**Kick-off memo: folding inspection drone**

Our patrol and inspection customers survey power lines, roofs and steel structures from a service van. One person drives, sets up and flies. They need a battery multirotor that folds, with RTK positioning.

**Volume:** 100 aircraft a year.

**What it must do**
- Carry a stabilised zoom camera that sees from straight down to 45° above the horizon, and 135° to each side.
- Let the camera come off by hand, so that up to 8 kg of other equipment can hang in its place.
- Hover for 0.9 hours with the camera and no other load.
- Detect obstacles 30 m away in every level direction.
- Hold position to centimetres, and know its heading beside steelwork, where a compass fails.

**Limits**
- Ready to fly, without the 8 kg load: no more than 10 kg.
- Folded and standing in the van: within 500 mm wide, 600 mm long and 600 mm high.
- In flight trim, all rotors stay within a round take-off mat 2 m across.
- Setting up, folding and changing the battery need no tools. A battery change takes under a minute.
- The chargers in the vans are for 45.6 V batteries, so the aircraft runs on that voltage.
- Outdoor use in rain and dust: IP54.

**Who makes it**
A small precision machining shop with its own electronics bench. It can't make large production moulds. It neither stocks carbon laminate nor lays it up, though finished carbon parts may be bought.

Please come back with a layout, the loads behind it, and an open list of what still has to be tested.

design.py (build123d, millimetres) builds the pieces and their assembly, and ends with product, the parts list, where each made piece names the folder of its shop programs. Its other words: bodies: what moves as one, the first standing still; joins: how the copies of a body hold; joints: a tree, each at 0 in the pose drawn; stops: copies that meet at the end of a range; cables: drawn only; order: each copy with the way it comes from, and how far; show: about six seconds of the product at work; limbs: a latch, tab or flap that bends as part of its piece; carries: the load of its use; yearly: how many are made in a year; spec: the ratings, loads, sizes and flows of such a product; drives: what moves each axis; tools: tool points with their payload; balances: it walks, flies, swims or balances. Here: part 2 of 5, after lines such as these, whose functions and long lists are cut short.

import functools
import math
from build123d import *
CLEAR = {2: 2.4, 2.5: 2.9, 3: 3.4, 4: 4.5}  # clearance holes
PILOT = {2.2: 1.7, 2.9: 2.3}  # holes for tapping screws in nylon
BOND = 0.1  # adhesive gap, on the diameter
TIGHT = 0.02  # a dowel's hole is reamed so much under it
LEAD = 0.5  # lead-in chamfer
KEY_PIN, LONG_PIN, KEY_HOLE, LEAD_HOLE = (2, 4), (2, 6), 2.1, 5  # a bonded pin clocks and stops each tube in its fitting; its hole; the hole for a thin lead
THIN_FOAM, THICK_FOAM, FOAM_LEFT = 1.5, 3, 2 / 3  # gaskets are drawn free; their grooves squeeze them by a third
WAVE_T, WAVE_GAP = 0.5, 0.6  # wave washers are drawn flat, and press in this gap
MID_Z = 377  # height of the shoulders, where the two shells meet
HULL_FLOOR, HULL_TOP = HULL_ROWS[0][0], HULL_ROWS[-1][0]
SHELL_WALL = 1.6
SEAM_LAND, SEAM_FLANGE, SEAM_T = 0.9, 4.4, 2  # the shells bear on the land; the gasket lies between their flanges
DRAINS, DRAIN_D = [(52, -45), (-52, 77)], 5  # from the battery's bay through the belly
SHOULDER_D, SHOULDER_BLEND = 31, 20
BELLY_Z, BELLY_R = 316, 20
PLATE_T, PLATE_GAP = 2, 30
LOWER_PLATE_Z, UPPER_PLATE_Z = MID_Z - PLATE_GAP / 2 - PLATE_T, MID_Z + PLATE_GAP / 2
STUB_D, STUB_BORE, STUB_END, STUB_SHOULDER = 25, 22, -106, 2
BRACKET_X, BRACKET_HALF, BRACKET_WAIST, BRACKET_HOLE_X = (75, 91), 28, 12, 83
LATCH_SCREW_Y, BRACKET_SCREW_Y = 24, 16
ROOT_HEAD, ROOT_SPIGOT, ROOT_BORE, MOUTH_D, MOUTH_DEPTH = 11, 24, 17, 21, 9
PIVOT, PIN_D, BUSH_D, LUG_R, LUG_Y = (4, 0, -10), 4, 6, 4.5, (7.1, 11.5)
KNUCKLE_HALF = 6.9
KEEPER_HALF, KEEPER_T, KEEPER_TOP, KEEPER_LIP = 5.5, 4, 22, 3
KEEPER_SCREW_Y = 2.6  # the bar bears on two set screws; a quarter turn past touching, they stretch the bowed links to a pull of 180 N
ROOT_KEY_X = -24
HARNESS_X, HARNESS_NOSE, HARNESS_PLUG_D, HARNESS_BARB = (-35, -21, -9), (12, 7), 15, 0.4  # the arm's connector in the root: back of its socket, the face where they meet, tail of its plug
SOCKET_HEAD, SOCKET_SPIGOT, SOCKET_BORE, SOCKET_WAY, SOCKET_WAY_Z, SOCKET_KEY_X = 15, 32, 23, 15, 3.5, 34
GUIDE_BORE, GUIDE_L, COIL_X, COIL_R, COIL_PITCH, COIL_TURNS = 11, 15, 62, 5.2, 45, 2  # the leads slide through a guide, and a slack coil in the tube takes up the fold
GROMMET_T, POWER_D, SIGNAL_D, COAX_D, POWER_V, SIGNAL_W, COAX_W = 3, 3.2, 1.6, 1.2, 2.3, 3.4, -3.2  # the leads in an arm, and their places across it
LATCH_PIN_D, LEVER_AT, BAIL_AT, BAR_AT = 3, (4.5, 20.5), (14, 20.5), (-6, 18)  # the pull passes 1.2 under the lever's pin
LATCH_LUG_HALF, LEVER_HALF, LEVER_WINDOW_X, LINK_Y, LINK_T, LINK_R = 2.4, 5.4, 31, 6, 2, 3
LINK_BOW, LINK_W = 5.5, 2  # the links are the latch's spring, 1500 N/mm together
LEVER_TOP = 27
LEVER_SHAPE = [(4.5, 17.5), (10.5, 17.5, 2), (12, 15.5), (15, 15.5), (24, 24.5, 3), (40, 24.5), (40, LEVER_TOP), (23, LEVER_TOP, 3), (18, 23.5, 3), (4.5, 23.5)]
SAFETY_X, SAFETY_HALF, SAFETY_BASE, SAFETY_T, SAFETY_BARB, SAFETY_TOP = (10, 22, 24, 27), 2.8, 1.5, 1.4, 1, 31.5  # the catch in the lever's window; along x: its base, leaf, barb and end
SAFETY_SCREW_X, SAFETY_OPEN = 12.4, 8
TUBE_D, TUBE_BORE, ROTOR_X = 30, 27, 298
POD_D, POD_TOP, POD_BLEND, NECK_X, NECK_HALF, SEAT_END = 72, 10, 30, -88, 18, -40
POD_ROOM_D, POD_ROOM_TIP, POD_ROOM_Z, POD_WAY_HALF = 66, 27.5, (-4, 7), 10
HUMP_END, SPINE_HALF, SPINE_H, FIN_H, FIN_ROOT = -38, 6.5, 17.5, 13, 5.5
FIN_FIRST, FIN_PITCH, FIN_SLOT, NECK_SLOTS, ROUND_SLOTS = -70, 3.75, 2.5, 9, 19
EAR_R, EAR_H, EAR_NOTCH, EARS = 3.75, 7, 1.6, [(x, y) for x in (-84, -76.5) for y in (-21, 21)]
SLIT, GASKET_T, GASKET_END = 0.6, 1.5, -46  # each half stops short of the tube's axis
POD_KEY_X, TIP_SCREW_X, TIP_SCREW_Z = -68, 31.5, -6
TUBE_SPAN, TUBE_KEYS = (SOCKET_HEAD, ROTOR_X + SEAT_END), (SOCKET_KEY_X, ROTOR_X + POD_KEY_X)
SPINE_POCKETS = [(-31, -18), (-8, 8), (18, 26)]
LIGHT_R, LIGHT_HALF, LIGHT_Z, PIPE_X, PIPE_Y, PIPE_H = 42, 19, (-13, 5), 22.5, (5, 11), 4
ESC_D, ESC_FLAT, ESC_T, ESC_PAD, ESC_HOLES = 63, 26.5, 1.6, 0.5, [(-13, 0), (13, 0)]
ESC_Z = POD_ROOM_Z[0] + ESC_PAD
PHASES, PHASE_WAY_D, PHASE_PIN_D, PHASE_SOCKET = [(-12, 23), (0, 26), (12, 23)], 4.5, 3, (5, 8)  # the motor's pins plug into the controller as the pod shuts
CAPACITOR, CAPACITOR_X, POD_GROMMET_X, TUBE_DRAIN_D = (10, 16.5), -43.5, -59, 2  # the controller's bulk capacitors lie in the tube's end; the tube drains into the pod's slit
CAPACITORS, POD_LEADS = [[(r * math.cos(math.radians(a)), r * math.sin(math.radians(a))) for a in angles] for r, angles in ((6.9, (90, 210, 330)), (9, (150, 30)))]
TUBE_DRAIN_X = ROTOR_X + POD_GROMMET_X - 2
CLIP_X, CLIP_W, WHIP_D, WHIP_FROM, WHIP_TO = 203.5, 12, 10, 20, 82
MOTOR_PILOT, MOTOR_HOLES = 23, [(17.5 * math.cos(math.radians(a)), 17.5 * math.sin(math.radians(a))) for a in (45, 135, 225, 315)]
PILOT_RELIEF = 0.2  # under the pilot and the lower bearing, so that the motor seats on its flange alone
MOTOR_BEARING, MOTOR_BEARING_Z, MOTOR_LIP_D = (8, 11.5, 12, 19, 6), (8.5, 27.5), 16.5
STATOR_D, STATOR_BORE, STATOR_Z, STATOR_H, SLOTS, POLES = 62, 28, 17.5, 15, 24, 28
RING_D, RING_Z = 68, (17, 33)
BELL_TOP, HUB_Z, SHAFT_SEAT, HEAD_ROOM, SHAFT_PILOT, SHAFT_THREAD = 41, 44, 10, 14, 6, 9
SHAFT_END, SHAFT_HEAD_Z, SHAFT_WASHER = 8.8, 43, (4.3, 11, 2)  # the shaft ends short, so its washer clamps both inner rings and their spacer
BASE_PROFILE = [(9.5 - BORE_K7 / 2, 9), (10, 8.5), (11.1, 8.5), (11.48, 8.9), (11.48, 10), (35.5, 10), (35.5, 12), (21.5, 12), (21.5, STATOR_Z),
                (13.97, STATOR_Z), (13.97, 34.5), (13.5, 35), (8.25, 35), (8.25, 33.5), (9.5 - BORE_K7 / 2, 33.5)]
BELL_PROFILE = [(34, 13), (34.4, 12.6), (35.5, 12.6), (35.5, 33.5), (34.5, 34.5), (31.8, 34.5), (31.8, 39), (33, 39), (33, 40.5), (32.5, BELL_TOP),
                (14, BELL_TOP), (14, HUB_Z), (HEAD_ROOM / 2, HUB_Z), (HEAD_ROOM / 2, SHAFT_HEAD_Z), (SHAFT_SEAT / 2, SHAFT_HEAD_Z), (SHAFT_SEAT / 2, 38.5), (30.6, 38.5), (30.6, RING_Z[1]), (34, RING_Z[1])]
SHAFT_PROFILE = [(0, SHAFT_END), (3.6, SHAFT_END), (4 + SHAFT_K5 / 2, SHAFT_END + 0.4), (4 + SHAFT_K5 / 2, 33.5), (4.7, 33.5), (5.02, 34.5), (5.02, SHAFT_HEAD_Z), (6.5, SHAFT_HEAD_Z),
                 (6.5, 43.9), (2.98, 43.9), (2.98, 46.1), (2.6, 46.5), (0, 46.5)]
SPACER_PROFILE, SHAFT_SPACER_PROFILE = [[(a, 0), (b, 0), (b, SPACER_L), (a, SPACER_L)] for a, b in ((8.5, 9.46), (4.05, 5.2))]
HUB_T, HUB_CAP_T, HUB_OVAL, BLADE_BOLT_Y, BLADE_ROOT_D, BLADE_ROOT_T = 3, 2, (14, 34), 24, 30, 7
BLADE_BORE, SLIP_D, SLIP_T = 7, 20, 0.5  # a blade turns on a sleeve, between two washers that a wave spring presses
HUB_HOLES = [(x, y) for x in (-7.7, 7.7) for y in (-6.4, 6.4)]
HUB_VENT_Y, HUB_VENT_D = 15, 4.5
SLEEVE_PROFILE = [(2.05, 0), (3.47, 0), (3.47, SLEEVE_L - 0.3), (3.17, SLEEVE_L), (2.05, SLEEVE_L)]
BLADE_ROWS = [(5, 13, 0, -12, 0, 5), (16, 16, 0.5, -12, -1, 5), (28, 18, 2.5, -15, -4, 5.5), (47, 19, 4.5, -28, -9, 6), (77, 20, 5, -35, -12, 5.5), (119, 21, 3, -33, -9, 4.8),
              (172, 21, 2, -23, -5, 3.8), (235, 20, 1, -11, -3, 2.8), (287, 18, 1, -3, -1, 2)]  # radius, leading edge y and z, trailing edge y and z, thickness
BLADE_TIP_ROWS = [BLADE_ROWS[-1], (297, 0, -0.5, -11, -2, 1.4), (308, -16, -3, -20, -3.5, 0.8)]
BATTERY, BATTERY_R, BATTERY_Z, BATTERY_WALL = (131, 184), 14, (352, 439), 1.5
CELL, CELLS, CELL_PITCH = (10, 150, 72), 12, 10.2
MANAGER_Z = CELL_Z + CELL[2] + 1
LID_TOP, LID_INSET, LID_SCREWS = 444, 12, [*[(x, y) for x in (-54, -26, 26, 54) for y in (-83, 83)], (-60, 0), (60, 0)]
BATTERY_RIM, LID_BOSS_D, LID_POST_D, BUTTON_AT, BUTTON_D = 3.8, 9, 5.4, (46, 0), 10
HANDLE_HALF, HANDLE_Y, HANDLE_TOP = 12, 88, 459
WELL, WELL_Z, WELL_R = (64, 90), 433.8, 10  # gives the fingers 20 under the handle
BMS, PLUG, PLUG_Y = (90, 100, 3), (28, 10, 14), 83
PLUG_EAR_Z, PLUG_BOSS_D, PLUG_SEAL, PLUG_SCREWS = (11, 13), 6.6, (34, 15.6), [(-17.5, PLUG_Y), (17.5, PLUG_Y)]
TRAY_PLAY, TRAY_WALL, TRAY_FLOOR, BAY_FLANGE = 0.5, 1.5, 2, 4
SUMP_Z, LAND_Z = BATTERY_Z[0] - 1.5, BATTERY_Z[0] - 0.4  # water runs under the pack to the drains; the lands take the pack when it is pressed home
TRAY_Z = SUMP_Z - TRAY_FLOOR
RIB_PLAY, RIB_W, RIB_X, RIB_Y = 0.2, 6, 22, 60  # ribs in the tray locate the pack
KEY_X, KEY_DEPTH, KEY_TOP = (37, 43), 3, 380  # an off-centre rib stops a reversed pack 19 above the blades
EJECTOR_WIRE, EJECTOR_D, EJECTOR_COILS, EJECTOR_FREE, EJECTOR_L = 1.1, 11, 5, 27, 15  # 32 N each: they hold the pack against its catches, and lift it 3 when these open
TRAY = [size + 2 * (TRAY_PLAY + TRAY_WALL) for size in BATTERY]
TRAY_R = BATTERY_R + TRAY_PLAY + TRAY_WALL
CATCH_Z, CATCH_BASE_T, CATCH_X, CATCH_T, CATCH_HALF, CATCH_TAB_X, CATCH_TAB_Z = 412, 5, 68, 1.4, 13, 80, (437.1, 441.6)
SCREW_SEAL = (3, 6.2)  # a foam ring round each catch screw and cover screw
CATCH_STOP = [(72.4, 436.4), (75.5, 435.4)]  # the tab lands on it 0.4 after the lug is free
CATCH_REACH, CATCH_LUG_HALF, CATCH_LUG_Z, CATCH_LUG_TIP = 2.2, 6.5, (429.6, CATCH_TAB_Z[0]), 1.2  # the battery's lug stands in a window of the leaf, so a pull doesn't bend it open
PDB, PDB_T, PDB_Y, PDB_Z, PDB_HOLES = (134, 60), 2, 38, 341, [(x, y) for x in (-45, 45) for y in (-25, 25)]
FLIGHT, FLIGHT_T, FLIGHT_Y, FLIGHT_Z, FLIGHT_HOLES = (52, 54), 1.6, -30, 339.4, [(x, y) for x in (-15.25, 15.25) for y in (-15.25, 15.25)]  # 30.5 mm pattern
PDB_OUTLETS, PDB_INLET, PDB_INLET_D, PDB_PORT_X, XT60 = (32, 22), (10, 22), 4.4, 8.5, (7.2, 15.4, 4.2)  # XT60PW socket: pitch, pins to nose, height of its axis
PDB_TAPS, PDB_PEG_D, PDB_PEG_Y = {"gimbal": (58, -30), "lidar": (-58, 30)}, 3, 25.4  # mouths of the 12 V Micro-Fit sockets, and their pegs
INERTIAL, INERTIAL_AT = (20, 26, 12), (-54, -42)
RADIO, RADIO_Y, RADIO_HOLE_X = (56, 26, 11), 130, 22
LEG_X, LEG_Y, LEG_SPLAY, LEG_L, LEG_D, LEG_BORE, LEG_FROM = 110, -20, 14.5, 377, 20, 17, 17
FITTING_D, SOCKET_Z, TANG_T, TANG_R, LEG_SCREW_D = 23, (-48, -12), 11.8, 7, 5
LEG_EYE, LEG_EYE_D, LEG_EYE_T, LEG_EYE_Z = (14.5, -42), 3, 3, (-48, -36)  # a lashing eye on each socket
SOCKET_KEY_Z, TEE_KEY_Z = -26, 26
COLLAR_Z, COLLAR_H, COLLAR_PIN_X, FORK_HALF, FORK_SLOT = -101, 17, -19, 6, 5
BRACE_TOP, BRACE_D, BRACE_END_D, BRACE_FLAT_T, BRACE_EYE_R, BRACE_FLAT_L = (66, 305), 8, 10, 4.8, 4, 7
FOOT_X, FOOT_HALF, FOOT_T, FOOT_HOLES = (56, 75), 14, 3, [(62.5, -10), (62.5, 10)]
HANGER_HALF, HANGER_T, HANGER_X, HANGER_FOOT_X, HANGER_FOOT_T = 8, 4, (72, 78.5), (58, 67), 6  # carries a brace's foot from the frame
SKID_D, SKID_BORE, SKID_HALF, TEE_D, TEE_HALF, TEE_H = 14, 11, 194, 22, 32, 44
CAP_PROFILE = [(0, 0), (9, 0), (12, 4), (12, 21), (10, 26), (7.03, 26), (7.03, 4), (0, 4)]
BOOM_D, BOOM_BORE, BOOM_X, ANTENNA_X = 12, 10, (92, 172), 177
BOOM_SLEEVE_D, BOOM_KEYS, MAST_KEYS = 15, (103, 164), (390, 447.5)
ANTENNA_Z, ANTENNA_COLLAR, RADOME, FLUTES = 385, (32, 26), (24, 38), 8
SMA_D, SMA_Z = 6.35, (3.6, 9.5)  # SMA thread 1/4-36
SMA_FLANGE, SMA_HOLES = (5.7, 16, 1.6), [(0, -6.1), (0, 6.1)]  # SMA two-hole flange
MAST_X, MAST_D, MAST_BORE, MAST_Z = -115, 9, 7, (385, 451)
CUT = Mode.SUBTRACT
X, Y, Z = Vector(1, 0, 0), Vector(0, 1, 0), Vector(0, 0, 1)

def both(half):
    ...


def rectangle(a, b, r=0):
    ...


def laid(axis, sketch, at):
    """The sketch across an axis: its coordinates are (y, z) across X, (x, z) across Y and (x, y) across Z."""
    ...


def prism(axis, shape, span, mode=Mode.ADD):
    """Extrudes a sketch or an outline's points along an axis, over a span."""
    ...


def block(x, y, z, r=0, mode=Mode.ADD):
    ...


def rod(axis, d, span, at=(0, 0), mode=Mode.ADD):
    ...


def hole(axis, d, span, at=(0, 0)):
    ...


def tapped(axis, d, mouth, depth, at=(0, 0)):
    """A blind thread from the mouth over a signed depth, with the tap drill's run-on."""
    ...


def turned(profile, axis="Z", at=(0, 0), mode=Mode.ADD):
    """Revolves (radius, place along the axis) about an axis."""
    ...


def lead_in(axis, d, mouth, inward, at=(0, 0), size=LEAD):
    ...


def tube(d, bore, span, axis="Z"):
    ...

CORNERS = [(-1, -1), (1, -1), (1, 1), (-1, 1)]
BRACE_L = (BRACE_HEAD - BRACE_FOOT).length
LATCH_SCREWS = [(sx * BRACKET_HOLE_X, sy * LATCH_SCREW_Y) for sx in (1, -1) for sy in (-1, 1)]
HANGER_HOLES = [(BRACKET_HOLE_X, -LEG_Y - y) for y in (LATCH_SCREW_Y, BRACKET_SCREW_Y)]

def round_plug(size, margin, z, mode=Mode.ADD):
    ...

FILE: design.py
def make_battery_tray():
    flange = (UPPER_PLATE_Z + PLATE_T, UPPER_PLATE_Z + PLATE_T + TRAY_FLOOR)
    groove, ears, seat = BATTERY_Z[0] - THICK_FOAM * FOAM_LEFT, LAND_Z - PLUG_EAR_Z[0], BATTERY_Z[0] - EJECTOR_L
    pdb, flight = [(x, y + PDB_Y) for x, y in PDB_HOLES], [(x, y + FLIGHT_Y) for x, y in FLIGHT_HOLES]
    side_wall, end_wall = [size / 2 - TRAY_WALL for size in TRAY]
    with BuildPart() as tray:
        block(both(TRAY[0] / 2), both(TRAY[1] / 2), (TRAY_Z, HULL_TOP), TRAY_R)
        block(both(TRAY[0] / 2 + BAY_FLANGE), both(TRAY[1] / 2 + BAY_FLANGE), flange, TRAY_R + BAY_FLANGE)
        for y in both(LATCH_SCREW_Y):
            block(both(BRACKET_HOLE_X + 5), (y - 4.8, y + 4.8), flange, 4)
        block(both(side_wall), both(end_wall), (SUMP_Z, HULL_TOP), TRAY_R - TRAY_WALL, CUT)
        for sx, sy in CORNERS:  # ribs with a lead-in, and the lands at their feet
            for axis, sense, wall, middle in (("Y", sx, side_wall, sy * RIB_Y), ("X", sy, end_wall, sx * RIB_X)):
                crest = wall - TRAY_PLAY + RIB_PLAY
                rib = [(wall, SUMP_Z), (wall, HULL_TOP), (crest, HULL_TOP - 4), (crest, LAND_Z), (wall - 8, LAND_Z), (wall - 8, SUMP_Z)]
                prism(axis, [(sense * a, z) for a, z in rib], (middle - RIB_W / 2, middle + RIB_W / 2))
        prism("X", [(end_wall, SUMP_Z), (end_wall, KEY_TOP), (end_wall - KEY_DEPTH, KEY_TOP, 0.5), (end_wall - KEY_DEPTH, SUMP_Z)], KEY_X)
        rod("Z", EJECTOR_D + 0.6 + 2 * TRAY_WALL, (seat - TRAY_WALL, TRAY_Z), DRAINS)
        rod("Z", DRAIN_D, (BELLY_Z, seat), DRAINS)
        hole("Z", EJECTOR_D + 0.6, (seat, SUMP_Z), DRAINS)
        hole("Z", DRAIN_D - 2, (BELLY_Z, seat), DRAINS)
        rod("Z", 7, (PDB_Z, TRAY_Z), pdb)
        rod("Z", 7, (FLIGHT_Z + FLIGHT_T, TRAY_Z), flight)
        hole("Z", PILOT[2.9], (PDB_Z, SUMP_Z - 1), [*pdb, *flight])
        round_plug(PLUG_SEAL, 1.5, (groove - 1.5, LAND_Z))  # a curb keeps the sump's water from the plug
        rod("Z", PLUG_BOSS_D, (ears, TRAY_Z), PLUG_SCREWS)
        hole("Z", PILOT[2.9], (ears, ears + 8.3), PLUG_SCREWS)
        round_plug(PLUG_SEAL, 0.1, (groove, BATTERY_Z[0]), CUT)
        round_plug(PLUG, 0.2, (groove - 2, BATTERY_Z[0]), CUT)
        hole("Z", CLEAR[3], flange, LATCH_SCREWS)
    return tray.part


def make_ejector_spring():
    with BuildPart() as spring:
        tube(EJECTOR_D, EJECTOR_D - 2 * EJECTOR_WIRE, (0, EJECTOR_L))
    return spring.part


def make_bay_gasket():
    with BuildPart() as gasket:
        block(both(TRAY[0] / 2 + BAY_FLANGE), both(TRAY[1] / 2 + BAY_FLANGE), (0, THICK_FOAM), TRAY_R + BAY_FLANGE)
        block(both(TRAY[0] / 2), both(TRAY[1] / 2), (0, THICK_FOAM), TRAY_R, CUT)
    return gasket.part


def make_plug_gasket():
    with BuildPart() as gasket:
        round_plug(PLUG_SEAL, 0, (0, THICK_FOAM))
        round_plug(PLUG, 0, (0, THICK_FOAM), CUT)
    return gasket.part


def make_screw_seal():
    return make_washer(*SCREW_SEAL, THIN_FOAM)


def make_battery_catch():
    foot, back, (low, high) = CATCH_Z + CATCH_BASE_T, CATCH_X + CATCH_T, CATCH_TAB_Z
    gap, (ramp, roof) = CATCH_X - BATTERY[0] / 2, CATCH_LUG_Z
    sill = ramp + (roof - CATCH_LUG_TIP - ramp) * gap / (gap + CATCH_REACH) - 0.6  # the pack can be pressed down on to its lands
    with BuildPart() as catch:
        block((CATCH_X, BRACKET_HOLE_X + 4), both(LATCH_SCREW_Y + 4.5), (CATCH_Z, foot), 2)
        prism("Y", [(CATCH_X, foot), (back + 1.5, foot), (back, foot + 1.5), (back, low), (CATCH_TAB_X, low), (CATCH_TAB_X, high), (CATCH_X + 1, high), (CATCH_X, high - 1.5)], both(CATCH_HALF))
        block((CATCH_X, back), both(CATCH_LUG_HALF + 1), (sill, low), mode=CUT)
        prism("Y", [(CATCH_STOP[0][0], foot), *CATCH_STOP, (CATCH_STOP[1][0], foot)], both(CATCH_HALF + 1))
        for side in (1, -1):  # guards
            block((CATCH_X, CATCH_X + 7.5), (side * (CATCH_HALF + 1), side * (CATCH_HALF + 4)), (foot, low - 4))
        hole("Z", CLEAR[3], (CATCH_Z, foot), LATCH_SCREWS[:2])
    return catch.part


def battery_outline(inset):
    return rectangle(both(BATTERY[0] / 2 - inset), both(BATTERY[1] / 2 - inset), BATTERY_R - inset)


def battery_mouth():
    """The opening within the case's rim, less the lid screws' bosses."""
    with BuildSketch() as mouth:
        add(battery_outline(BATTERY_RIM))
        for x, y in LID_SCREWS:
            r = LID_BOSS_D / 2
            spans = ((x - r, x + r), sorted((y - math.copysign(r, y), 2 * y))) if y else (sorted((x - math.copysign(r, x), 2 * x)), both(r))
            add(rectangle(*spans, 2), mode=CUT)
    return mouth.sketch


def make_battery_case():
    (bottom, rim), (low, high), wall, tip = BATTERY_Z, CATCH_LUG_Z, BATTERY[0] / 2, CATCH_X + CATCH_REACH
    groove, floor = rim - THIN_FOAM * FOAM_LEFT, bottom + 2
    with BuildPart() as case:
        prism("Z", battery_outline(0), BATTERY_Z)
        chamfer(case.edges().group_by(Axis.Z)[0], 0.8)
        prism("Z", battery_outline(BATTERY_WALL), (floor, rim - 10), CUT)
        prism("Z", battery_mouth(), (rim - 10, rim), CUT)
        for margin, z, mode in ((TRAY_PLAY + BATTERY_WALL, floor, Mode.ADD), (TRAY_PLAY, bottom, CUT)):  # groove for the tray's key
            block((KEY_X[0] - margin, KEY_X[1] + margin), (BATTERY[1] / 2 + TRAY_PLAY - KEY_DEPTH - margin, BATTERY[1] / 2), (z, KEY_TOP + 1 + margin), mode=mode)
        prism("Z", battery_outline(SEAM_LAND), (groove, rim), CUT)
        rod("Z", LID_POST_D, (groove, rim), LID_SCREWS)
        hole("Z", PILOT[2.9], (rim - 9, rim), LID_SCREWS)
        for side in (1, -1):  # lugs for the catches
            prism("Y", [(side * wall, low), (side * tip, high - CATCH_LUG_TIP), (side * tip, high), (side * wall, high)], both(CATCH_LUG_HALF))
        rod("Z", PLUG_BOSS_D, (floor, bottom + PLUG_EAR_Z[0]), PLUG_SCREWS)
        hole("Z", PILOT[2.9], (floor + 0.5, bottom + PLUG_EAR_Z[0]), PLUG_SCREWS)
        round_plug(PLUG, 0.2, (bottom, floor), CUT)
    return case.part


def make_lid_gasket():
    with BuildPart() as gasket:
        prism("Z", battery_outline(SEAM_LAND + 0.1), (0, THIN_FOAM))
        prism("Z", battery_mouth(), (0, THIN_FOAM), CUT)
        hole("Z", LID_POST_D + 0.2, (0, THIN_FOAM), LID_SCREWS)
    return gasket.part


def make_battery_lid():
    rim = BATTERY_Z[1]

    def section(inset, z):
        return laid("Z", rectangle(both(BATTERY[0] / 2 - inset), both(BATTERY[1] / 2 - inset), BATTERY_R - inset / 2), z)

    with BuildPart() as lid:
        loft([section(0, rim), section(1, rim + 1.2), section(LID_INSET, LID_TOP)], ruled=True)
        prism("X", [(-HANDLE_Y, rim + 1), (HANDLE_Y, rim + 1), (HANDLE_Y, HANDLE_TOP - 3), (HANDLE_Y - 3, HANDLE_TOP), (3 - HANDLE_Y, HANDLE_TOP), (-HANDLE_Y, HANDLE_TOP - 3)], both(HANDLE_HALF))
        prism("X", [(18 - HANDLE_Y, LID_TOP), (HANDLE_Y - 18, LID_TOP), (HANDLE_Y - 24, HANDLE_TOP - 5, 3), (24 - HANDLE_Y, HANDLE_TOP - 5, 3)], both(HANDLE_HALF), CUT)
        loft([section(6, rim), section(LID_INSET + 1, LID_TOP - 1.8)], mode=CUT)
        for side in (1, -1):
            block(both(HANDLE_HALF - 2), (side * (HANDLE_Y - 15), side * (HANDLE_Y - 3)), (rim, HANDLE_TOP - 4), mode=CUT)
        block(both(WELL[0] / 2 + SHELL_WALL), both(WELL[1] / 2 + SHELL_WALL), (WELL_Z - SHELL_WALL, LID_TOP), WELL_R + SHELL_WALL)
        block(both(WELL[0] / 2), both(WELL[1] / 2), (WELL_Z, LID_TOP), WELL_R, CUT)
        rod("Z", LID_BOSS_D, (rim, LID_TOP - 2), LID_SCREWS)
        hole("Z", BUTTON_D, (rim, LID_TOP), BUTTON_AT)
        hole("Z", CLEAR[3], (rim, LID_TOP), LID_SCREWS)
        hole("Z", 6.2, (rim + 2, LID_TOP + 1), LID_SCREWS)
    return lid.part


def make_button_boot():
    r = BUTTON_D / 2
    return revolved([(r - 1.5, -2.6), (r + 1.5, -2.6), (r + 1.5, -1.8), (r, -1.8), (r, 0), (r + 0.8, 0), (r + 0.8, 0.6, 0.5), (0, 0.6), (0, -0.6), (r - 1.5, -0.6)])


def make_cell():
    with BuildPart() as cell:
        block(both(CELL[0] / 2), both(CELL[1] / 2), (0, CELL[2]), 1.5)
        for y in (-40, 40):  # tabs
            block(both(CELL[0] / 2 - 1), (y - 12, y + 12), (CELL[2], CELL[2] + 1))
    return cell.part


def make_battery_manager():
    with BuildPart() as board:
        block(both(BMS[0] / 2 + 10), both(BMS[1] / 2 + 5), (0, 1.6), 3)
        block(both(BMS[0] / 2), both(BMS[1] / 2), (1.6, 1.6 + BMS[2]), 2)
        rod("Z", 4, (1.6, LID_TOP - 0.7 - MANAGER_Z), BUTTON_AT)  # stem of the power switch
    return board.part


def connector_body(up):
    block(both(PLUG[0] / 2), both(PLUG[1] / 2), (0, up * PLUG[2]))
    block(both(PLUG_SCREWS[1][0] + 3.5), both(PLUG[1] / 2), [up * z for z in PLUG_EAR_Z], 3)
    hole("Z", 3.2, (0, up * PLUG[2]), [(x, 0) for x, _ in PLUG_SCREWS])


def make_battery_socket():
    with BuildPart() as socket:
        connector_body(1)
        for x in (-10, 0, 10):
            block((x - 0.6, x + 0.6), both(3.1), (0, 10), mode=CUT)
    return socket.part


def make_battery_plug():
    with BuildPart() as plug:
        connector_body(-1)
        for x in (-10, 0, 10):
            block((x - 0.6, x + 0.6), both(3), (0, 9))
    return plug.part


def make_power_board():
    with BuildPart() as board:
        block(both(PDB[0] / 2), both(PDB[1] / 2), (0, PDB_T), 3)
        hole("Z", 3.2, (0, PDB_T), PDB_HOLES)
        hole("Z", PDB_PEG_D, (0, PDB_T), [(x, math.copysign(PDB_PEG_Y, y)) for x, y in PDB_TAPS.values()])
        hole("Z", PDB_INLET_D, (0, PDB_T), [(x, PDB_INLET[1]) for x in both(PDB_INLET[0])])
    return board.part


def make_flight_board():
    with BuildPart() as board:
        block(both(FLIGHT[0] / 2), both(FLIGHT[1] / 2), (0, FLIGHT_T), 3)
        hole("Z", 3.2, (0, FLIGHT_T), FLIGHT_HOLES)
    return board.part


def make_inertial_unit():
    with BuildPart() as unit:
        block(both(INERTIAL[0] / 2), both(INERTIAL[1] / 2), (-INERTIAL[2], 0), 2)
    return unit.part


def make_radio():
    with BuildPart() as radio:
        block(both(RADIO[0] / 2), both(RADIO[1] / 2), (0, RADIO[2]), 2)
        for k in range(-3, 4):  # cooling ribs
            block((5 * k - 1.5, 5 * k + 1.5), both(RADIO[1] / 2), (RADIO[2] - 2, RADIO[2]), mode=CUT)
        hole("Z", 3, (0, 7), [(x, 0) for x in both(RADIO_HOLE_X)])
    return radio.part


# ---------------------------------------------------------------- arm hinge


def make_hinge_root():
    r, (px, _, pz) = SHOULDER_D / 2, PIVOT
    end, spigot = -ROOT_HEAD - ROOT_SPIGOT, (STUB_BORE - BOND) / 2
    hook = BAR_AT[1] + LATCH_PIN_D / 2 + 0.1
    with BuildPart() as root:
        turned([(0, 0), (r, 0), (r, -ROOT_HEAD), (spigot, -ROOT_HEAD), (spigot, end + LEAD), (spigot - LEAD, end), (0, end)], "X")
        prism("X", [(-LUG_Y[1], 0), (-LUG_Y[1], pz - LUG_R, 2), (LUG_Y[1], pz - LUG_R, 2), (LUG_Y[1], 0)], (-ROOT_HEAD, 0))
        prism("Y", [(0, 0), (0, KEEPER_TOP), (-KEEPER_T - KEEPER_LIP, KEEPER_TOP), (-KEEPER_T - KEEPER_LIP, hook), (-KEEPER_T, hook, 1.5), (-KEEPER_T, r, 1.5),
                    (-ROOT_HEAD, r), (-ROOT_HEAD, 0)], both(KEEPER_HALF))
        for side in (1, -1):
            lug = (side * LUG_Y[0], side * LUG_Y[1])
            block((0, px), lug, (pz - LUG_R, pz + LUG_R))
            with BuildSketch() as eye:
                with Locations((px, pz)):
                    Circle(LUG_R)
                split(bisect_by=Plane.YZ.offset(px))
            prism("Y", eye.sketch, lug)
            block((-ROOT_HEAD, 0), lug, (pz - LUG_R, pz))
        block((px - r - pz, px), both(LUG_Y[0]), (-r - 1, 0), mode=CUT)  # its floor stops the folded arm
        hole("X", MOUTH_D, (-MOUTH_DEPTH, px + LUG_R))
        hole("X", ROOT_BORE, (end, 0))
        hole("Y", PIN_D, both(r), (px, pz))
        hole("X", 3, (-ROOT_HEAD, 0), [(y, BAR_AT[1]) for y in both(KEEPER_SCREW_Y)])
        hole("Z", KEY_HOLE, (0, r), (ROOT_KEY_X, 0))
    return root.part


def make_arm_socket():
    r, (px, _, pz) = SHOULDER_D / 2, PIVOT
    end, spigot, swing = SOCKET_HEAD + SOCKET_SPIGOT, (TUBE_BORE - BOND) / 2, LUG_R + 0.3
    with BuildPart() as socket:
        turned([(0, 0), (r, 0), (r, SOCKET_HEAD), (spigot, SOCKET_HEAD), (spigot, end - LEAD), (spigot - LEAD, end), (0, end)], "X")
        block((0, SOCKET_HEAD), both(KNUCKLE_HALF), (-r, 0))
        block((0, SOCKET_HEAD), both(LEVER_HALF), (0, r))
        back, crown = LEVER_AT[0] + 3.4, LEVER_AT[1] + 3.5
        prism("Y", [(0, r - 1), (0, crown, 3.5), (back, crown, 3.5), (back, r, 2), (back + 3, r), (back + 3, r - 1)], both(LATCH_LUG_HALF))
        for side in (1, -1):  # room for the root's lugs
            prism("Y", [(-1, -r - 1), (px + swing, -r - 1), (px + swing, pz + swing, swing), (-1, pz + swing)], (side * KNUCKLE_HALF, side * r), CUT)
        prism("Y", [(-1, -r - 1), (px + 1, -r - 1), (px + 1, -r), (0, -r, px), (0, px + 1 - r), (-1, px + 1 - r)], both(r), CUT)
        hole("X", SOCKET_BORE, (SOCKET_HEAD + 1, end))
        hole("X", SOCKET_WAY, (0, SOCKET_HEAD + 1), (0, SOCKET_WAY_Z))
        hole("Y", BUSH_D, both(r), (px, pz))
        hole("Y", LATCH_PIN_D - TIGHT, both(r), LEVER_AT)
        hole("Z", KEY_HOLE, (0, r), (SOCKET_KEY_X, 0))
        hole("Z", 2.5, (SOCKET_WAY_Z, r), (SAFETY_SCREW_X, 0))
    return socket.part


BUSH_PLAY = 0.03  # the bush slides into the knuckle and is bonded with retaining compound
BUSH_PROFILE = [(PIN_D / 2, -6.8), (2.8, -6.8), ((BUSH_D - BUSH_PLAY) / 2, -6.3), ((BUSH_D - BUSH_PLAY) / 2, 6.8), (PIN_D / 2, 6.8)]
PIN_PROFILE = [(0, -LUG_Y[1] - 1.2), (3, -LUG_Y[1] - 1.2), (3.4, -LUG_Y[1] - 0.8), (3.4, -LUG_Y[1]), (1.98, -LUG_Y[1]), (1.98, LUG_Y[1] + 0.1), (1.6, LUG_Y[1] + 0.1),
               (1.6, LUG_Y[1] + 0.75), (1.98, LUG_Y[1] + 0.75), (1.98, LUG_Y[1] + 1.7), (1.68, LUG_Y[1] + 2), (0, LUG_Y[1] + 2)]  # groove for a DIN 6799 clip 3.2


def revolved(profile):
    with BuildPart() as part:
        turned(profile)
    return part.part


def make_hinge_bush():
    return revolved(BUSH_PROFILE)


def make_hinge_pin():
    return revolved(PIN_PROFILE)


def make_harness_socket():
    (back, face, _), (d, depth) = HARNESS_X, HARNESS_NOSE
    with BuildPart() as socket:
        rod("X", ROOT_BORE - BOND, (back, face))
        hole("X", d, (face - depth, face))
        hole("X", d + 2 * HARNESS_BARB, (face - 4.5, face - 2.5))
        block((face - depth, face), both(0.8), (d / 2 - 0.8, d / 2 + 1))  # key
    return socket.part


def make_harness_plug():
    (_, face, tail), (d, depth), r = HARNESS_X, HARNESS_NOSE, HARNESS_PLUG_D / 2
    with BuildPart() as plug:
        turned([(0, face - depth), (d / 2 - LEAD, face - depth), (d / 2, face - depth + LEAD), (d / 2, face - 4.5), (d / 2 + HARNESS_BARB, face - 3),
                (d / 2, face - 2.6), (d / 2, face), (r, face), (r, tail - 5), (r - 2, tail - 4), (r - 2, tail - 1.5), (r - 1, tail - 1.5), (r - 1, tail), (0, tail)], "X")
        block((face - depth, face), both(0.9), (d / 2 - 0.9, d / 2 + 1), mode=CUT)
    return plug.part


def make_lead_guide():
    r, bore = SOCKET_WAY / 2 - BOND, GUIDE_BORE / 2
    return revolved([(r, 0), (r, GUIDE_L), (bore, GUIDE_L, 1.2), (bore, 0, 1.2)])


def make_pod_grommet():
    span = (0, GROMMET_T)
    with BuildPart() as part:
        tube(TUBE_BORE - BOND, SIGNAL_D, span)
        hole("Z", POWER_D, span, POD_LEADS)
        hole("Z", CAPACITOR[0] + BOND, span, CAPACITORS)
    return part.part


def make_supply_capacitor():
    d, length = CAPACITOR
    return revolved([(0, 0), (d / 2, 0, 0.6), (d / 2, length, 0.6), (0, length)])


def make_latch_lever():
    with BuildPart() as lever:
        prism("Y", LEVER_SHAPE, both(LEVER_HALF))
        rod("Y", 2 * LINK_R, both(LEVER_HALF), LEVER_AT)
        block((-5, LEVER_WINDOW_X), both(LATCH_LUG_HALF + WAVE_GAP), (10, 30), 2, CUT)
        hole("Y", LATCH_PIN_D + 0.05, both(LEVER_HALF), [LEVER_AT, BAIL_AT])
    return lever.part


def make_safety_catch():
    """Its barb snaps over a cheek of the shut lever; the thumb pushes it aside."""
    (start, leaf, barb, end), seat, face = SAFETY_X, SHOULDER_D / 2, SAFETY_HALF
    top, back, hook = seat + SAFETY_BASE, SAFETY_HALF - SAFETY_T, LEVER_TOP + 0.2
    with BuildPart() as catch:
        block((start, end), both(SAFETY_HALF), (seat, top), 0.5)
        prism("X", [(back - 1, top), (face, top), (face, SAFETY_TOP, 0.5), (back, SAFETY_TOP, 0.5), (back, top + 1)], (leaf, end))
        prism("X", [(face, hook), (face + SAFETY_BARB, hook), (face + SAFETY_BARB, hook + 0.5), (face, hook + 3)], (barb, end))
        hole("Z", CLEAR[2.5], (seat, top), (SAFETY_SCREW_X, 0))
    return catch.part


LINK_L = math.dist(BAIL_AT, BAR_AT)
LINK_SLOPE = math.degrees(math.atan2(BAIL_AT[1] - BAR_AT[1], BAIL_AT[0] - BAR_AT[0]))


def make_latch_link():
    eyes = [(0, 0), (LINK_L, 0)]
    with BuildPart() as link:
        with BuildSketch() as bow:
            SlotArc(Edge.make_three_point_arc(eyes[0], (LINK_L / 2, -LINK_BOW), eyes[1]), LINK_W)
            with Locations(*eyes):
                Circle(LINK_R)
            fillet([v for v in bow.vertices() if v.Y < -0.5], 1.5)
        extrude(amount=LINK_T)
        hole("Z", LATCH_PIN_D - TIGHT, (0, LINK_T), eyes)
    return link.part


def arm_tube(rear):
    with BuildPart() as part:
        tube(TUBE_D, TUBE_BORE, TUBE_SPAN, "X")
        hole("Z", KEY_HOLE, (0, TUBE_D), [(x, 0) for x in TUBE_KEYS])
        hole("Y", TUBE_DRAIN_D, both(TUBE_D), (TUBE_DRAIN_X, 0))
        if rear:
            hole("Z", LEAD_HOLE, (-TUBE_D, 0), (CLIP_X, 0))
    return part.part


def make_front_arm_tube():
    return arm_tube(False)


def make_rear_arm_tube():
    return arm_tube(True)


def make_whip_clip():
    with BuildPart() as clip:
        rod("X", TUBE_D + 3.6, both(CLIP_W / 2))
        block(both(CLIP_W / 2), both(7), (-WHIP_FROM - 7, 0), 2)
        hole("X", TUBE_D + 2 * BOND, both(CLIP_W / 2))
        hole("Z", LEAD_HOLE, (-WHIP_FROM, 0))
        hole("Z", 8.2, (-WHIP_FROM - 7, -WHIP_FROM))
    return clip.part


def make_whip_antenna():
    r = WHIP_D / 2
    return revolved([(0, -WHIP_FROM), (4, -WHIP_FROM), (4, -WHIP_FROM - 7), (r + 0.5, -WHIP_FROM - 7), (r + 0.5, -WHIP_FROM - 18), (r - 0.5, -WHIP_FROM - 20), (r, -WHIP_TO, 4), (0, -WHIP_TO)])


# ---------------------------------------------------------------- pod and motor


def pod_outline():
    with BuildSketch() as sketch:
        Circle(POD_D / 2)
        with Locations((NECK_X / 2, 0)):
            Rectangle(-NECK_X, 2 * NECK_HALF)
        fillet([v for v in sketch.vertices() if abs(abs(v.Y) - NECK_HALF) < 0.01 and v.X > NECK_X + 1], POD_BLEND)
    return sketch.sketch


def pod_room(d, tip):
    with BuildSketch() as sketch:
        Circle(d / 2)
        split(bisect_by=Plane.YZ.offset(tip), keep=Keep.BOTTOM)
        fillet([v for v in sketch.vertices() if abs(v.X - tip) < 0.01], 5)
    return sketch.sketch


FIN_XS = [FIN_FIRST + k * FIN_PITCH for k in range(NECK_SLOTS + ROUND_SLOTS)]
FLANK = SPINE_HALF + SPINE_H  # the 45 degree flanks beside the tube lie on y + z = FLANK


def pod_half(up, hump_end, slots):
    """What both halves share: the hump over the tube with its fins, the clamp ears and the slit."""
    with BuildSketch() as neck:
        add(pod_outline())
        split(bisect_by=Plane.YZ.offset(hump_end), keep=Keep.BOTTOM)
    prism("Z", neck.sketch, (0, up * FIN_H))
    prism("X", [(FIN_H - FLANK, up * FIN_H), (-SPINE_HALF, up * SPINE_H), (SPINE_HALF, up * SPINE_H), (FLANK - FIN_H, up * FIN_H)], (NECK_X, hump_end))
    prism("Z", pod_outline(), (-SPINE_H, SPINE_H), Mode.INTERSECT)
    for x in slots:
        for side in (1, -1):
            prism("X", [(side * SPINE_HALF, up * SPINE_H), (side * (FLANK - FIN_ROOT), up * FIN_ROOT), (side * POD_D, up * FIN_ROOT), (side * POD_D, up * SPINE_H)],
                  (x - FIN_SLOT / 2, x + FIN_SLOT / 2), CUT)
    for x, y in EARS:
        block((x - EAR_R, x + EAR_R), (math.copysign(NECK_HALF - 1, y), y), (0, up * EAR_H))
    rod("Z", 2 * EAR_R, (0, up * EAR_H), EARS)
    middle, rise = (EARS[0][0] + EARS[-1][0]) / 2, math.sqrt((EAR_R + EAR_NOTCH) ** 2 - EAR_R ** 2)
    for side in (1, -1):  # the notch between two ears is as round as the cutter
        block((middle - EAR_R, middle + EAR_R), (side * EARS[-1][1], side * (EARS[-1][1] + rise * EAR_R / (EAR_R + EAR_NOTCH))), (0, up * EAR_H))
        hole("Z", 2 * EAR_NOTCH, (0, up * EAR_H), (middle, side * (EARS[-1][1] + rise)))
    block((NECK_X, POD_D), both(POD_D), (0, up * SLIT), mode=CUT)
    hole("X", TUBE_D, (NECK_X, SEAT_END))


def make_pod_top():
    with BuildPart() as top:
        prism("Z", pod_outline(), (0, POD_TOP))
        pod_half(1, HUMP_END, FIN_XS[:NECK_SLOTS - 1])
        prism("Z", pod_room(POD_ROOM_D, POD_ROOM_TIP), (0, POD_ROOM_Z[1]), CUT)
        block((SEAT_END - 5, 0), both(POD_WAY_HALF), (0, POD_ROOM_Z[1]), mode=CUT)
        for side in (1, -1):
            block((0, POD_D), (side * PIPE_Y[0], side * PIPE_Y[1]), (0, PIPE_H), mode=CUT)
        hole("Z", MOTOR_PILOT, (MOTOR_BEARING_Z[0] - PILOT_RELIEF, POD_TOP))
        hole("Z", MOTOR_LIP_D, (0, POD_TOP))
        hole("Z", PHASE_WAY_D, (0, POD_TOP), PHASES)
        hole("Z", CLEAR[4], (0, POD_TOP), MOTOR_HOLES)
        hole("Z", CLEAR[3], (0, EAR_H), EARS)
        hole("Z", 3, (0, SPINE_H), (TIP_SCREW_X, 0))
        hole("Z", KEY_HOLE, (0, SPINE_H), (POD_KEY_X, 0))
    return top.part


def make_heat_sink():
    with BuildPart() as sink:
        prism("Z", pod_outline(), (-FIN_H, 0))
        pod_half(-1, POD_D, FIN_XS[:NECK_SLOTS])
        with BuildSketch() as slots:
            with Locations(*[(x, side * (SPINE_HALF + POD_D / 2)) for x in FIN_XS[NECK_SLOTS:] for side in (1, -1)]):
                SlotOverall(POD_D, FIN_SLOT, rotation=90)
        prism("Z", slots.sketch, (-SPINE_H, -FIN_ROOT), CUT)
        prism("Z", pod_room(POD_ROOM_D, POD_ROOM_TIP), (POD_ROOM_Z[0], 0), CUT)
        block((SEAT_END - 5, 0), both(POD_WAY_HALF), (POD_ROOM_Z[0], 0), mode=CUT)
        for span in SPINE_POCKETS:
            block(span, both(5), (2 - SPINE_H, 0), 3.5, CUT)
        tapped("Z", 2.5, POD_ROOM_Z[0], -5.5, ESC_HOLES)
        hole("Z", 3, (-EAR_H, 0), EARS)
        hole("Z", CLEAR[3], (-SPINE_H, 0), (TIP_SCREW_X, 0))
        hole("Z", 6, (-SPINE_H, TIP_SCREW_Z), (TIP_SCREW_X, 0))
    return sink.part


def make_position_light():
    low, high = GASKET_T / 2, PIPE_H - 0.1
    with BuildPart() as light:
        rod("Z", 2 * LIGHT_R, LIGHT_Z)
        block((0, LIGHT_R + 1), both(LIGHT_HALF), LIGHT_Z, mode=Mode.INTERSECT)
        fillet([e for e in light.edges().filter_by(Axis.Z) if abs(e.center().Y) > 1 and e.center().X > 1], 2.5)
        hole("Z", POD_D + 0.1, LIGHT_Z)
        for side in (1, -1):  # light pipes: their sloping ends stand over the controller's LEDs, and clear sealant fills the slots round them
            prism("Y", [(PIPE_X, low), (POD_D / 2 + 1, low), (POD_D / 2 + 1, high), (PIPE_X + high - low, high)], (side * (PIPE_Y[0] + 1.2), side * (PIPE_Y[1] - 1.8)))
    return light.part


def make_pod_gasket():
    span = (0, GASKET_T)
    with BuildPart() as gasket:
        prism("Z", pod_outline(), span)
        block((NECK_X, GASKET_END), both(POD_D), span, mode=CUT)
        block((NECK_X, SEAT_END), both(TUBE_D / 2), span, mode=CUT)
        block((NECK_X, 0), both(POD_WAY_HALF), span, mode=CUT)
        prism("Z", pod_room(POD_ROOM_D, POD_ROOM_TIP), span, CUT)
        hole("Z", 6, span, (TIP_SCREW_X, 0))  # round the shim on which the halves close
    return gasket.part


def make_motor_controller():
    with BuildPart() as board:
        prism("Z", pod_room(ESC_D, ESC_FLAT), (0, ESC_T))
        hole("Z", 2.7, (0, ESC_T), ESC_HOLES)
    return board.part


def make_thermal_pad():
    with BuildPart() as pad:
        prism("Z", pod_room(ESC_D, ESC_FLAT), (0, ESC_PAD))
        hole("Z", 3, (0, ESC_PAD), ESC_HOLES)
    return pad.part


def make_phase_socket():
    (d, height), r = PHASE_SOCKET, PHASE_PIN_D / 2
    return revolved([(0, 0), (d / 2, 0), (d / 2, height), (r + LEAD, height), (r, height - LEAD), (r, 1), (0, 1)])

def make_phase_pin():
    r, tip, top = PHASE_PIN_D / 2, ESC_Z + ESC_T + 1.5, STATOR_Z - 2.5
    return revolved([(0, tip), (r, tip, 1), (r, top), (0, top)])


def make_motor_base():
    with BuildPart() as base:
        turned(BASE_PROFILE)
        hole("Z", 4, (POD_TOP, STATOR_Z), MOTOR_HOLES)
        hole("Z", PHASE_WAY_D, (POD_TOP, STATOR_Z), PHASES)
    return base.part


def make_motor_bell():
    with BuildPart() as bell:
        turned(BELL_PROFILE)
        hole("Z", 3, (RING_Z[1], HUB_Z), HUB_HOLES)
    return bell.part


def make_motor_shaft():
    with BuildPart() as shaft:
        turned(SHAFT_PROFILE)
        tapped("Z", 4, SHAFT_END, SHAFT_THREAD)
    return shaft.part


def make_bearing_spacer():
    return revolved(SPACER_PROFILE)


def make_shaft_spacer():
    return revolved(SHAFT_SPACER_PROFILE)


def make_shaft_washer():
    return make_washer(*SHAFT_WASHER)


def make_blade_sleeve():
    return revolved(SLEEVE_PROFILE)


def make_motor_stator():
    with BuildPart() as stator:
        rod("Z", 43, (0, STATOR_H))
        with BuildSketch() as teeth:
            with PolarLocations(25.5, SLOTS):
                Rectangle(10, 3)
            with PolarLocations(STATOR_D / 2 - 0.7, SLOTS):
                Rectangle(1.1, 6)
        extrude(amount=STATOR_H)
        hole("Z", STATOR_BORE, (0, STATOR_H))
    return stator.part


def make_motor_winding():
    with BuildPart() as winding:
        with PolarLocations(26, SLOTS):
            with Locations((0, 0, STATOR_H / 2)):
                Box(7, 5.4, STATOR_H + 4)
        turned([(23, -2.5), (28.5, -2.5), (28.5, -1), (23, -1)])
        with PolarLocations(26, SLOTS):
            with Locations((0, 0, STATOR_H / 2)):
                Box(9, 3, STATOR_H, mode=CUT)
    return winding.part


def make_magnet_ring():
    with BuildPart() as ring:
        with BuildSketch(Plane.XY.offset(RING_Z[0])):
            Circle(RING_D / 2 - 0.03)
            Circle(RING_D / 2 - 1.1, mode=CUT)
            with PolarLocations(STATOR_D / 2 + 1.3, POLES):
                Rectangle(1.8, 5.6)
        extrude(amount=RING_Z[1] - RING_Z[0])
    return ring.part


def hub_oval():
    """An oval of four arcs."""
    (a, b), end = HUB_OVAL, 9
    side = ((b - end) ** 2 + a * a - end * end) / (2 * (a - end))
    lean = math.atan2(b - end, side - a)
    x, y = end * math.cos(lean), b - end + end * math.sin(lean)
    with BuildSketch() as sketch:
        with BuildLine():
            for s in (1, -1):
                ThreePointArc((s * x, -s * y), (s * a, 0), (s * x, s * y))
                ThreePointArc((s * x, s * y), (0, s * b), (-s * x, s * y))
        make_face()
    return sketch.sketch


BLADE_BOLTS = [(0, BLADE_BOLT_Y), (0, -BLADE_BOLT_Y)]


def make_hub_plate():
    with BuildPart() as hub:
        prism("Z", hub_oval(), (0, HUB_T))
        hole("Z", SHAFT_PILOT, (0, HUB_T))
        hole("Z", 4, (0, HUB_T), BLADE_BOLTS)  # tapped, to hold each bolt while its nut is tightened; the head carries the pull
        with Locations(*[(x, y, HUB_T) for x, y in HUB_HOLES]):
            CounterSinkHole(CLEAR[3] / 2, 3.4, counter_sink_angle=90)
    return hub.part


def make_hub_cap():
    with BuildPart() as cap:
        prism("Z", hub_oval(), (0, HUB_CAP_T))
        hole("Z", 4.2, (0, HUB_CAP_T), BLADE_BOLTS)
        hole("Z", HUB_VENT_D, (0, HUB_CAP_T), [(0, 0), (0, HUB_VENT_Y), (0, -HUB_VENT_Y), *HUB_HOLES])
    return cap.part


def aerofoil(r, nose_y, nose_z, tail_y, tail_z, thickness):
    nose, chord = Vector(r, nose_y, nose_z), Vector(0, tail_y - nose_y, tail_z - nose_z)
    up = chord.normalized().cross(X)
    shape = [(1, 0.04), (0.7, 0.42), (0.35, 0.62), (0.1, 0.42), (0, 0), (0.1, -0.3), (0.35, -0.38), (0.7, -0.22), (1, -0.04)]
    skin = Edge.make_spline([nose + chord * along + up * (high * thickness) for along, high in shape], parameters=list(range(len(shape))))
    return Wire([skin, Edge.make_line(skin @ 1, skin @ 0)])


def even_rows(rows, count):
    """Rows at even steps of radius, on a smooth curve through the given ones."""
    rates = [[(v - u) / (b[0] - a[0]) for u, v in zip(a, b)] for a, b in zip(rows, rows[1:])]
    slopes = [rates[0], *([2 * p * q / (p + q) if p * q > 0 else 0 for p, q in zip(a, b)] for a, b in zip(rates, rates[1:])), rates[-1]]
    out = []
    for i in range(count):
        r = rows[0][0] + (rows[-1][0] - rows[0][0]) * i / (count - 1)
        k = max(j for j in range(len(rows) - 1) if rows[j][0] <= r)
        h = rows[k + 1][0] - rows[k][0]
        t = (r - rows[k][0]) / h
        out.append([(1 + 2 * t) * (1 - t) ** 2 * a + t * (1 - t) ** 2 * h * p + t * t * (3 - 2 * t) * b + t * t * (t - 1) * h * q
                    for a, b, p, q in zip(rows[k], rows[k + 1], slopes[k], slopes[k + 1])])
    return out


@functools.cache
def make_left_hand_blade():
    with BuildPart() as blade:
        add(Solid.make_loft([aerofoil(*row) for row in even_rows(BLADE_ROWS, 24)]))
        add(Solid.make_loft([aerofoil(*row) for row in BLADE_TIP_ROWS]))
        rod("Z", BLADE_ROOT_D, both(BLADE_ROOT_T / 2))
        hole("Z", BLADE_BORE, both(BLADE_ROOT_T))
    return blade.part


def make_right_hand_blade():
    with BuildPart() as blade:
        add(mirror(make_left_hand_blade(), Plane.XZ, mode=Mode.PRIVATE))
    return blade.part


# ---------------------------------------------------------------- landing gear

LEG_SOCKET_PROFILE = [(0, -LEG_FROM), (10.05, -LEG_FROM), (10.05, SOCKET_Z[0] + LEAD), (10.55, SOCKET_Z[0]), (FITTING_D / 2, SOCKET_Z[0]), (FITTING_D / 2, SOCKET_Z[1] - 1.5),
                      (FITTING_D / 2 - 1.5, SOCKET_Z[1]), (0, SOCKET_Z[1])]
BRACE_PROFILE = [(0, -BRACE_EYE_R), (BRACE_END_D / 2, -BRACE_EYE_R), (BRACE_END_D / 2, 18), (BRACE_D / 2 + 0.5, 18.5), (BRACE_D / 2 + 0.5, BRACE_L + BRACE_EYE_R), (0, BRACE_L + BRACE_EYE_R)]


def make_leg_socket():
    (x, z), (low, high), skin = LEG_EYE, LEG_EYE_Z, FITTING_D / 2 - 0.5
    with BuildPart() as socket:
        turned(LEG_SOCKET_PROFILE)
        block(both(TANG_R), both(TANG_T / 2), (SOCKET_Z[1], 0))
        rod("Y", 2 * TANG_R, both(TANG_T / 2))
        prism("Y", [(skin, low), (skin + 0.5, low), (x + 2 * LEG_EYE_D - 1, z, LEG_EYE_D), (skin + 0.5, high), (skin, high)], both(LEG_EYE_T / 2))
        hole("Y", LEG_EYE_D, both(LEG_EYE_T / 2), LEG_EYE)
        hole("Y", LEG_SCREW_D + 0.1, both(TANG_T))
        hole("Y", KEY_HOLE, (0, FITTING_D), (0, SOCKET_KEY_Z))
    return socket.part


def make_leg_tube():
    with BuildPart() as part:
        tube(LEG_D, LEG_BORE, (TEE_D / 2 - LEG_L, -LEG_FROM))
        hole("Y", KEY_HOLE, (0, LEG_D), (0, SOCKET_KEY_Z))
        hole("X", KEY_HOLE, (0, LEG_D), [(0, COLLAR_Z), (0, TEE_KEY_Z - LEG_L)])
    return part.part


def fork_holes(at):
    """A screw passes the near cheek and threads into the far one."""
    hole("Y", 3.1, (-FORK_HALF, 0), at)
    hole("Y", 3, (0, FORK_HALF), at)


def make_leg_collar():
    half = COLLAR_H / 2
    with BuildPart() as collar:
        rod("Z", FITTING_D, both(half))
        prism("Y", [(0, -half), (-13, -half), (COLLAR_PIN_X - 4.5, -3.5, 3), (COLLAR_PIN_X - 4.5, 3.5, 3), (-13, half), (0, half)], both(FORK_HALF))
        fillet([e for e in collar.edges().filter_by(Axis.Z) if abs(math.hypot(e.center().X, e.center().Y) - FITTING_D / 2) < 0.01 and e.center().X < 0], 2)
        block((COLLAR_PIN_X - 10, -FITTING_D / 2 - 1), both(FORK_SLOT / 2), both(half), 2, CUT)
        hole("Z", LEG_D + BOND, both(half))
        lead_in("Z", LEG_D + BOND, half, -1)
        hole("X", KEY_HOLE, (0, FITTING_D))
        fork_holes((COLLAR_PIN_X, 0))
    return collar.part


def make_brace():
    with BuildPart() as brace:
        turned(BRACE_PROFILE)
        for z, out in ((0, -1), (BRACE_L, 1)):
            flat = (z - out * (BRACE_FLAT_L + (4 if z else 0)), z + out * BRACE_EYE_R)
            for side in (1, -1):
                block(both(BRACE_END_D), (side * BRACE_FLAT_T / 2, side * BRACE_END_D), flat, mode=CUT)
            with BuildSketch() as corners:
                add(rectangle(both(BRACE_END_D), sorted((z, z + out * 2 * BRACE_EYE_R))))
                add(rectangle(both(BRACE_END_D), sorted((z, z - out * 3))))
                add(rectangle(both(BRACE_EYE_R), sorted((z, z - out * 3))), mode=CUT)
                with Locations((0, z)):
                    Circle(BRACE_EYE_R, mode=CUT)
            prism("Y", corners.sketch, both(BRACE_END_D), CUT)
            hole("Y", 3.1, both(BRACE_END_D), (0, z))
    return brace.part


def make_brace_foot():
    (x, z), base = BRACE_TOP, BELLY_Z - FOOT_T
    with BuildPart() as foot:
        block(FOOT_X, both(FOOT_HALF), (base, BELLY_Z), 2)
        prism("Y", [(FOOT_X[0], base), (FOOT_X[0], z + 2, 3), (x + 1, z - 6.5, 4), (FOOT_X[1], z - 1, 3), (FOOT_X[1], base)], both(FORK_HALF))
        block(FOOT_X, both(FORK_SLOT / 2), (z - 10, base), mode=CUT)
        hole("Z", CLEAR[3], (base, BELLY_Z), FOOT_HOLES)
        fork_holes(BRACE_TOP)
    return foot.part


def make_brace_hanger():
    top, floor, (inner, outer), (x0, x1) = LOWER_PLATE_Z, BELLY_Z + SHELL_WALL, HANGER_X, HANGER_FOOT_X
    seat, knee = top - HANGER_T, floor + HANGER_FOOT_T
    with BuildPart() as hanger:
        prism("Y", [(inner, top), (BRACKET_X[1], top), (BRACKET_X[1], seat), (outer, seat, 2), (x1, knee + 3), (x1, floor), (x0, floor), (x0, knee), (inner, seat)], both(HANGER_HALF))
        block(HANGER_FOOT_X, both(FOOT_HALF), (floor, knee))
        hole("Z", CLEAR[3], (seat - 1, top), HANGER_HOLES)
        hole("Z", 3, (floor, knee), FOOT_HOLES)
    return hanger.part


def make_skid_tee():
    with BuildPart() as tee:
        turned([(0, -TEE_HALF), (TEE_D / 2 - 1.5, -TEE_HALF), (TEE_D / 2, 2 - TEE_HALF), (TEE_D / 2, TEE_HALF - 2), (TEE_D / 2 - 1.5, TEE_HALF), (0, TEE_HALF)], "Y")
        turned([(0, 0), (TEE_D / 2 - 2, 0), (LEG_D / 2 + 3, 13), (LEG_D / 2 + 3, TEE_H - 1), (LEG_D / 2 + 2, TEE_H), (0, TEE_H)])
        prism("X", [(6 - TEE_HALF, 5), (TEE_HALF - 6, 5), (LEG_D / 2, TEE_H - 8), (-LEG_D / 2, TEE_H - 8)], both(1.5))
        hole("Y", SKID_D + 2 * BOND, both(TEE_HALF))
        hole("Z", LEG_D + 2 * BOND, (TEE_D / 2, TEE_H))
        lead_in("Z", LEG_D + 2 * BOND, TEE_H, -1)
        hole("X", KEY_HOLE, (0, TEE_D), (0, TEE_KEY_Z))
        hole("Z", KEY_HOLE, (-TEE_D, 0))
    return tee.part


def make_skid_tube():
    with BuildPart() as part:
        tube(SKID_D, SKID_BORE, both(SKID_HALF), "Y")
        hole("Z", KEY_HOLE, (-SKID_D, 0))
    return part.part


def make_skid_cap():
    return revolved(CAP_PROFILE)


# ---------------------------------------------------------------- antennas


def boom(mast):
    with BuildPart() as part:
        tube(BOOM_D, BOOM_BORE, BOOM_X, "X")
        hole("Y", KEY_HOLE, (0, -BOOM_D if mast else BOOM_D), (BOOM_KEYS[0], 0))
        hole("Z", KEY_HOLE, (-BOOM_D, 0), (BOOM_KEYS[1], 0))
        if mast:
            hole("Z", LEAD_HOLE, (0, BOOM_D), (-MAST_X, 0))
            hole("Z", KEY_HOLE, (-BOOM_D, 0), (-MAST_X, 0))
    return part.part


def make_right_boom():
    return boom(False)


def make_left_boom():
    return boom(True)


def make_antenna_foot():
    top, socket = ANTENNA_Z - MID_Z, BOOM_X[1] - ANTENNA_X
    with BuildPart() as foot:
        prism("X", rectangle(both(8), (-12, top), 3), (-8, 8))
        rod("X", BOOM_SLEEVE_D, (socket - 12, -8))
        rod("Z", ANTENNA_COLLAR[0] - 5, (top - 1.5, top))
        rod("Z", 5.4, (top - 7, top), SMA_HOLES)
        for z in (-3, -8):  # ribs
            block(both(8.6), both(8.6), (z - 0.6, z + 0.6), 1)
        hole("X", BOOM_D + 2 * BOND, (socket - 12, socket))
        hole("X", 6, (socket, 0))
        hole("Z", 4.6, (-3, top))
        hole("Z", PILOT[2.2], (top - 6, top), SMA_HOLES)
        hole("Z", KEY_HOLE, (-BOOM_D, 0), (BOOM_KEYS[1] - ANTENNA_X, 0))
    return foot.part


def make_antenna_jack():
    with BuildPart() as jack:
        rod("Z", 4.2, (-3.5, 0))
        block(both(SMA_FLANGE[0] / 2), both(SMA_FLANGE[1] / 2), (0, SMA_FLANGE[2]), 2)
        rod("Z", SMA_D, (SMA_FLANGE[2], SMA_Z[1]))
        hole("Z", 2.6, (0, SMA_FLANGE[2]), SMA_HOLES)
    return jack.part


def make_rtk_antenna():
    (d, h), top = ANTENNA_COLLAR, ANTENNA_COLLAR[1] + RADOME[1]
    with BuildPart() as antenna:
        turned([(9, 0), (d / 2 - 1, 0), (d / 2, 1), (d / 2, h - 1), (d / 2 - 1, h), (RADOME[0] / 2, h), (RADOME[0] / 2, top, 0.8), (0, top), (0, SMA_Z[1]), (SMA_D / 2, SMA_Z[1]),
                (SMA_D / 2, SMA_Z[0]), (9, SMA_Z[0])])
        with PolarLocations(d / 2 + 7.8, FLUTES, start_angle=180 / FLUTES):
            Cylinder(9, h - 4, align=(Align.CENTER, Align.CENTER, Align.MIN), mode=CUT)
    return antenna.part


def make_mast_foot():
    seat = MAST_Z[0] - MID_Z
    with BuildPart() as foot:
        rod("X", BOOM_SLEEVE_D, both(7))
        turned([(0, 0), (6.8, 0), (6.8, seat + 2), (5.8, seat + 4), (5.8, seat + 9), (0, seat + 9)])
        hole("X", BOOM_D + 2 * BOND, both(7))
        hole("Z", MAST_D + 2 * BOND, (seat, seat + 9))
        hole("Z", LEAD_HOLE, (0, seat))
        hole("Z", KEY_HOLE, (-BOOM_D, 0))
        hole("X", KEY_HOLE, (0, MAST_D), (0, MAST_KEYS[0] - MID_Z))
    return foot.part


def make_mast():
    with BuildPart() as part:
        tube(MAST_D, MAST_BORE, MAST_Z)
        hole("X", KEY_HOLE, (0, MAST_D), [(0, z) for z in MAST_KEYS])
    return part.part
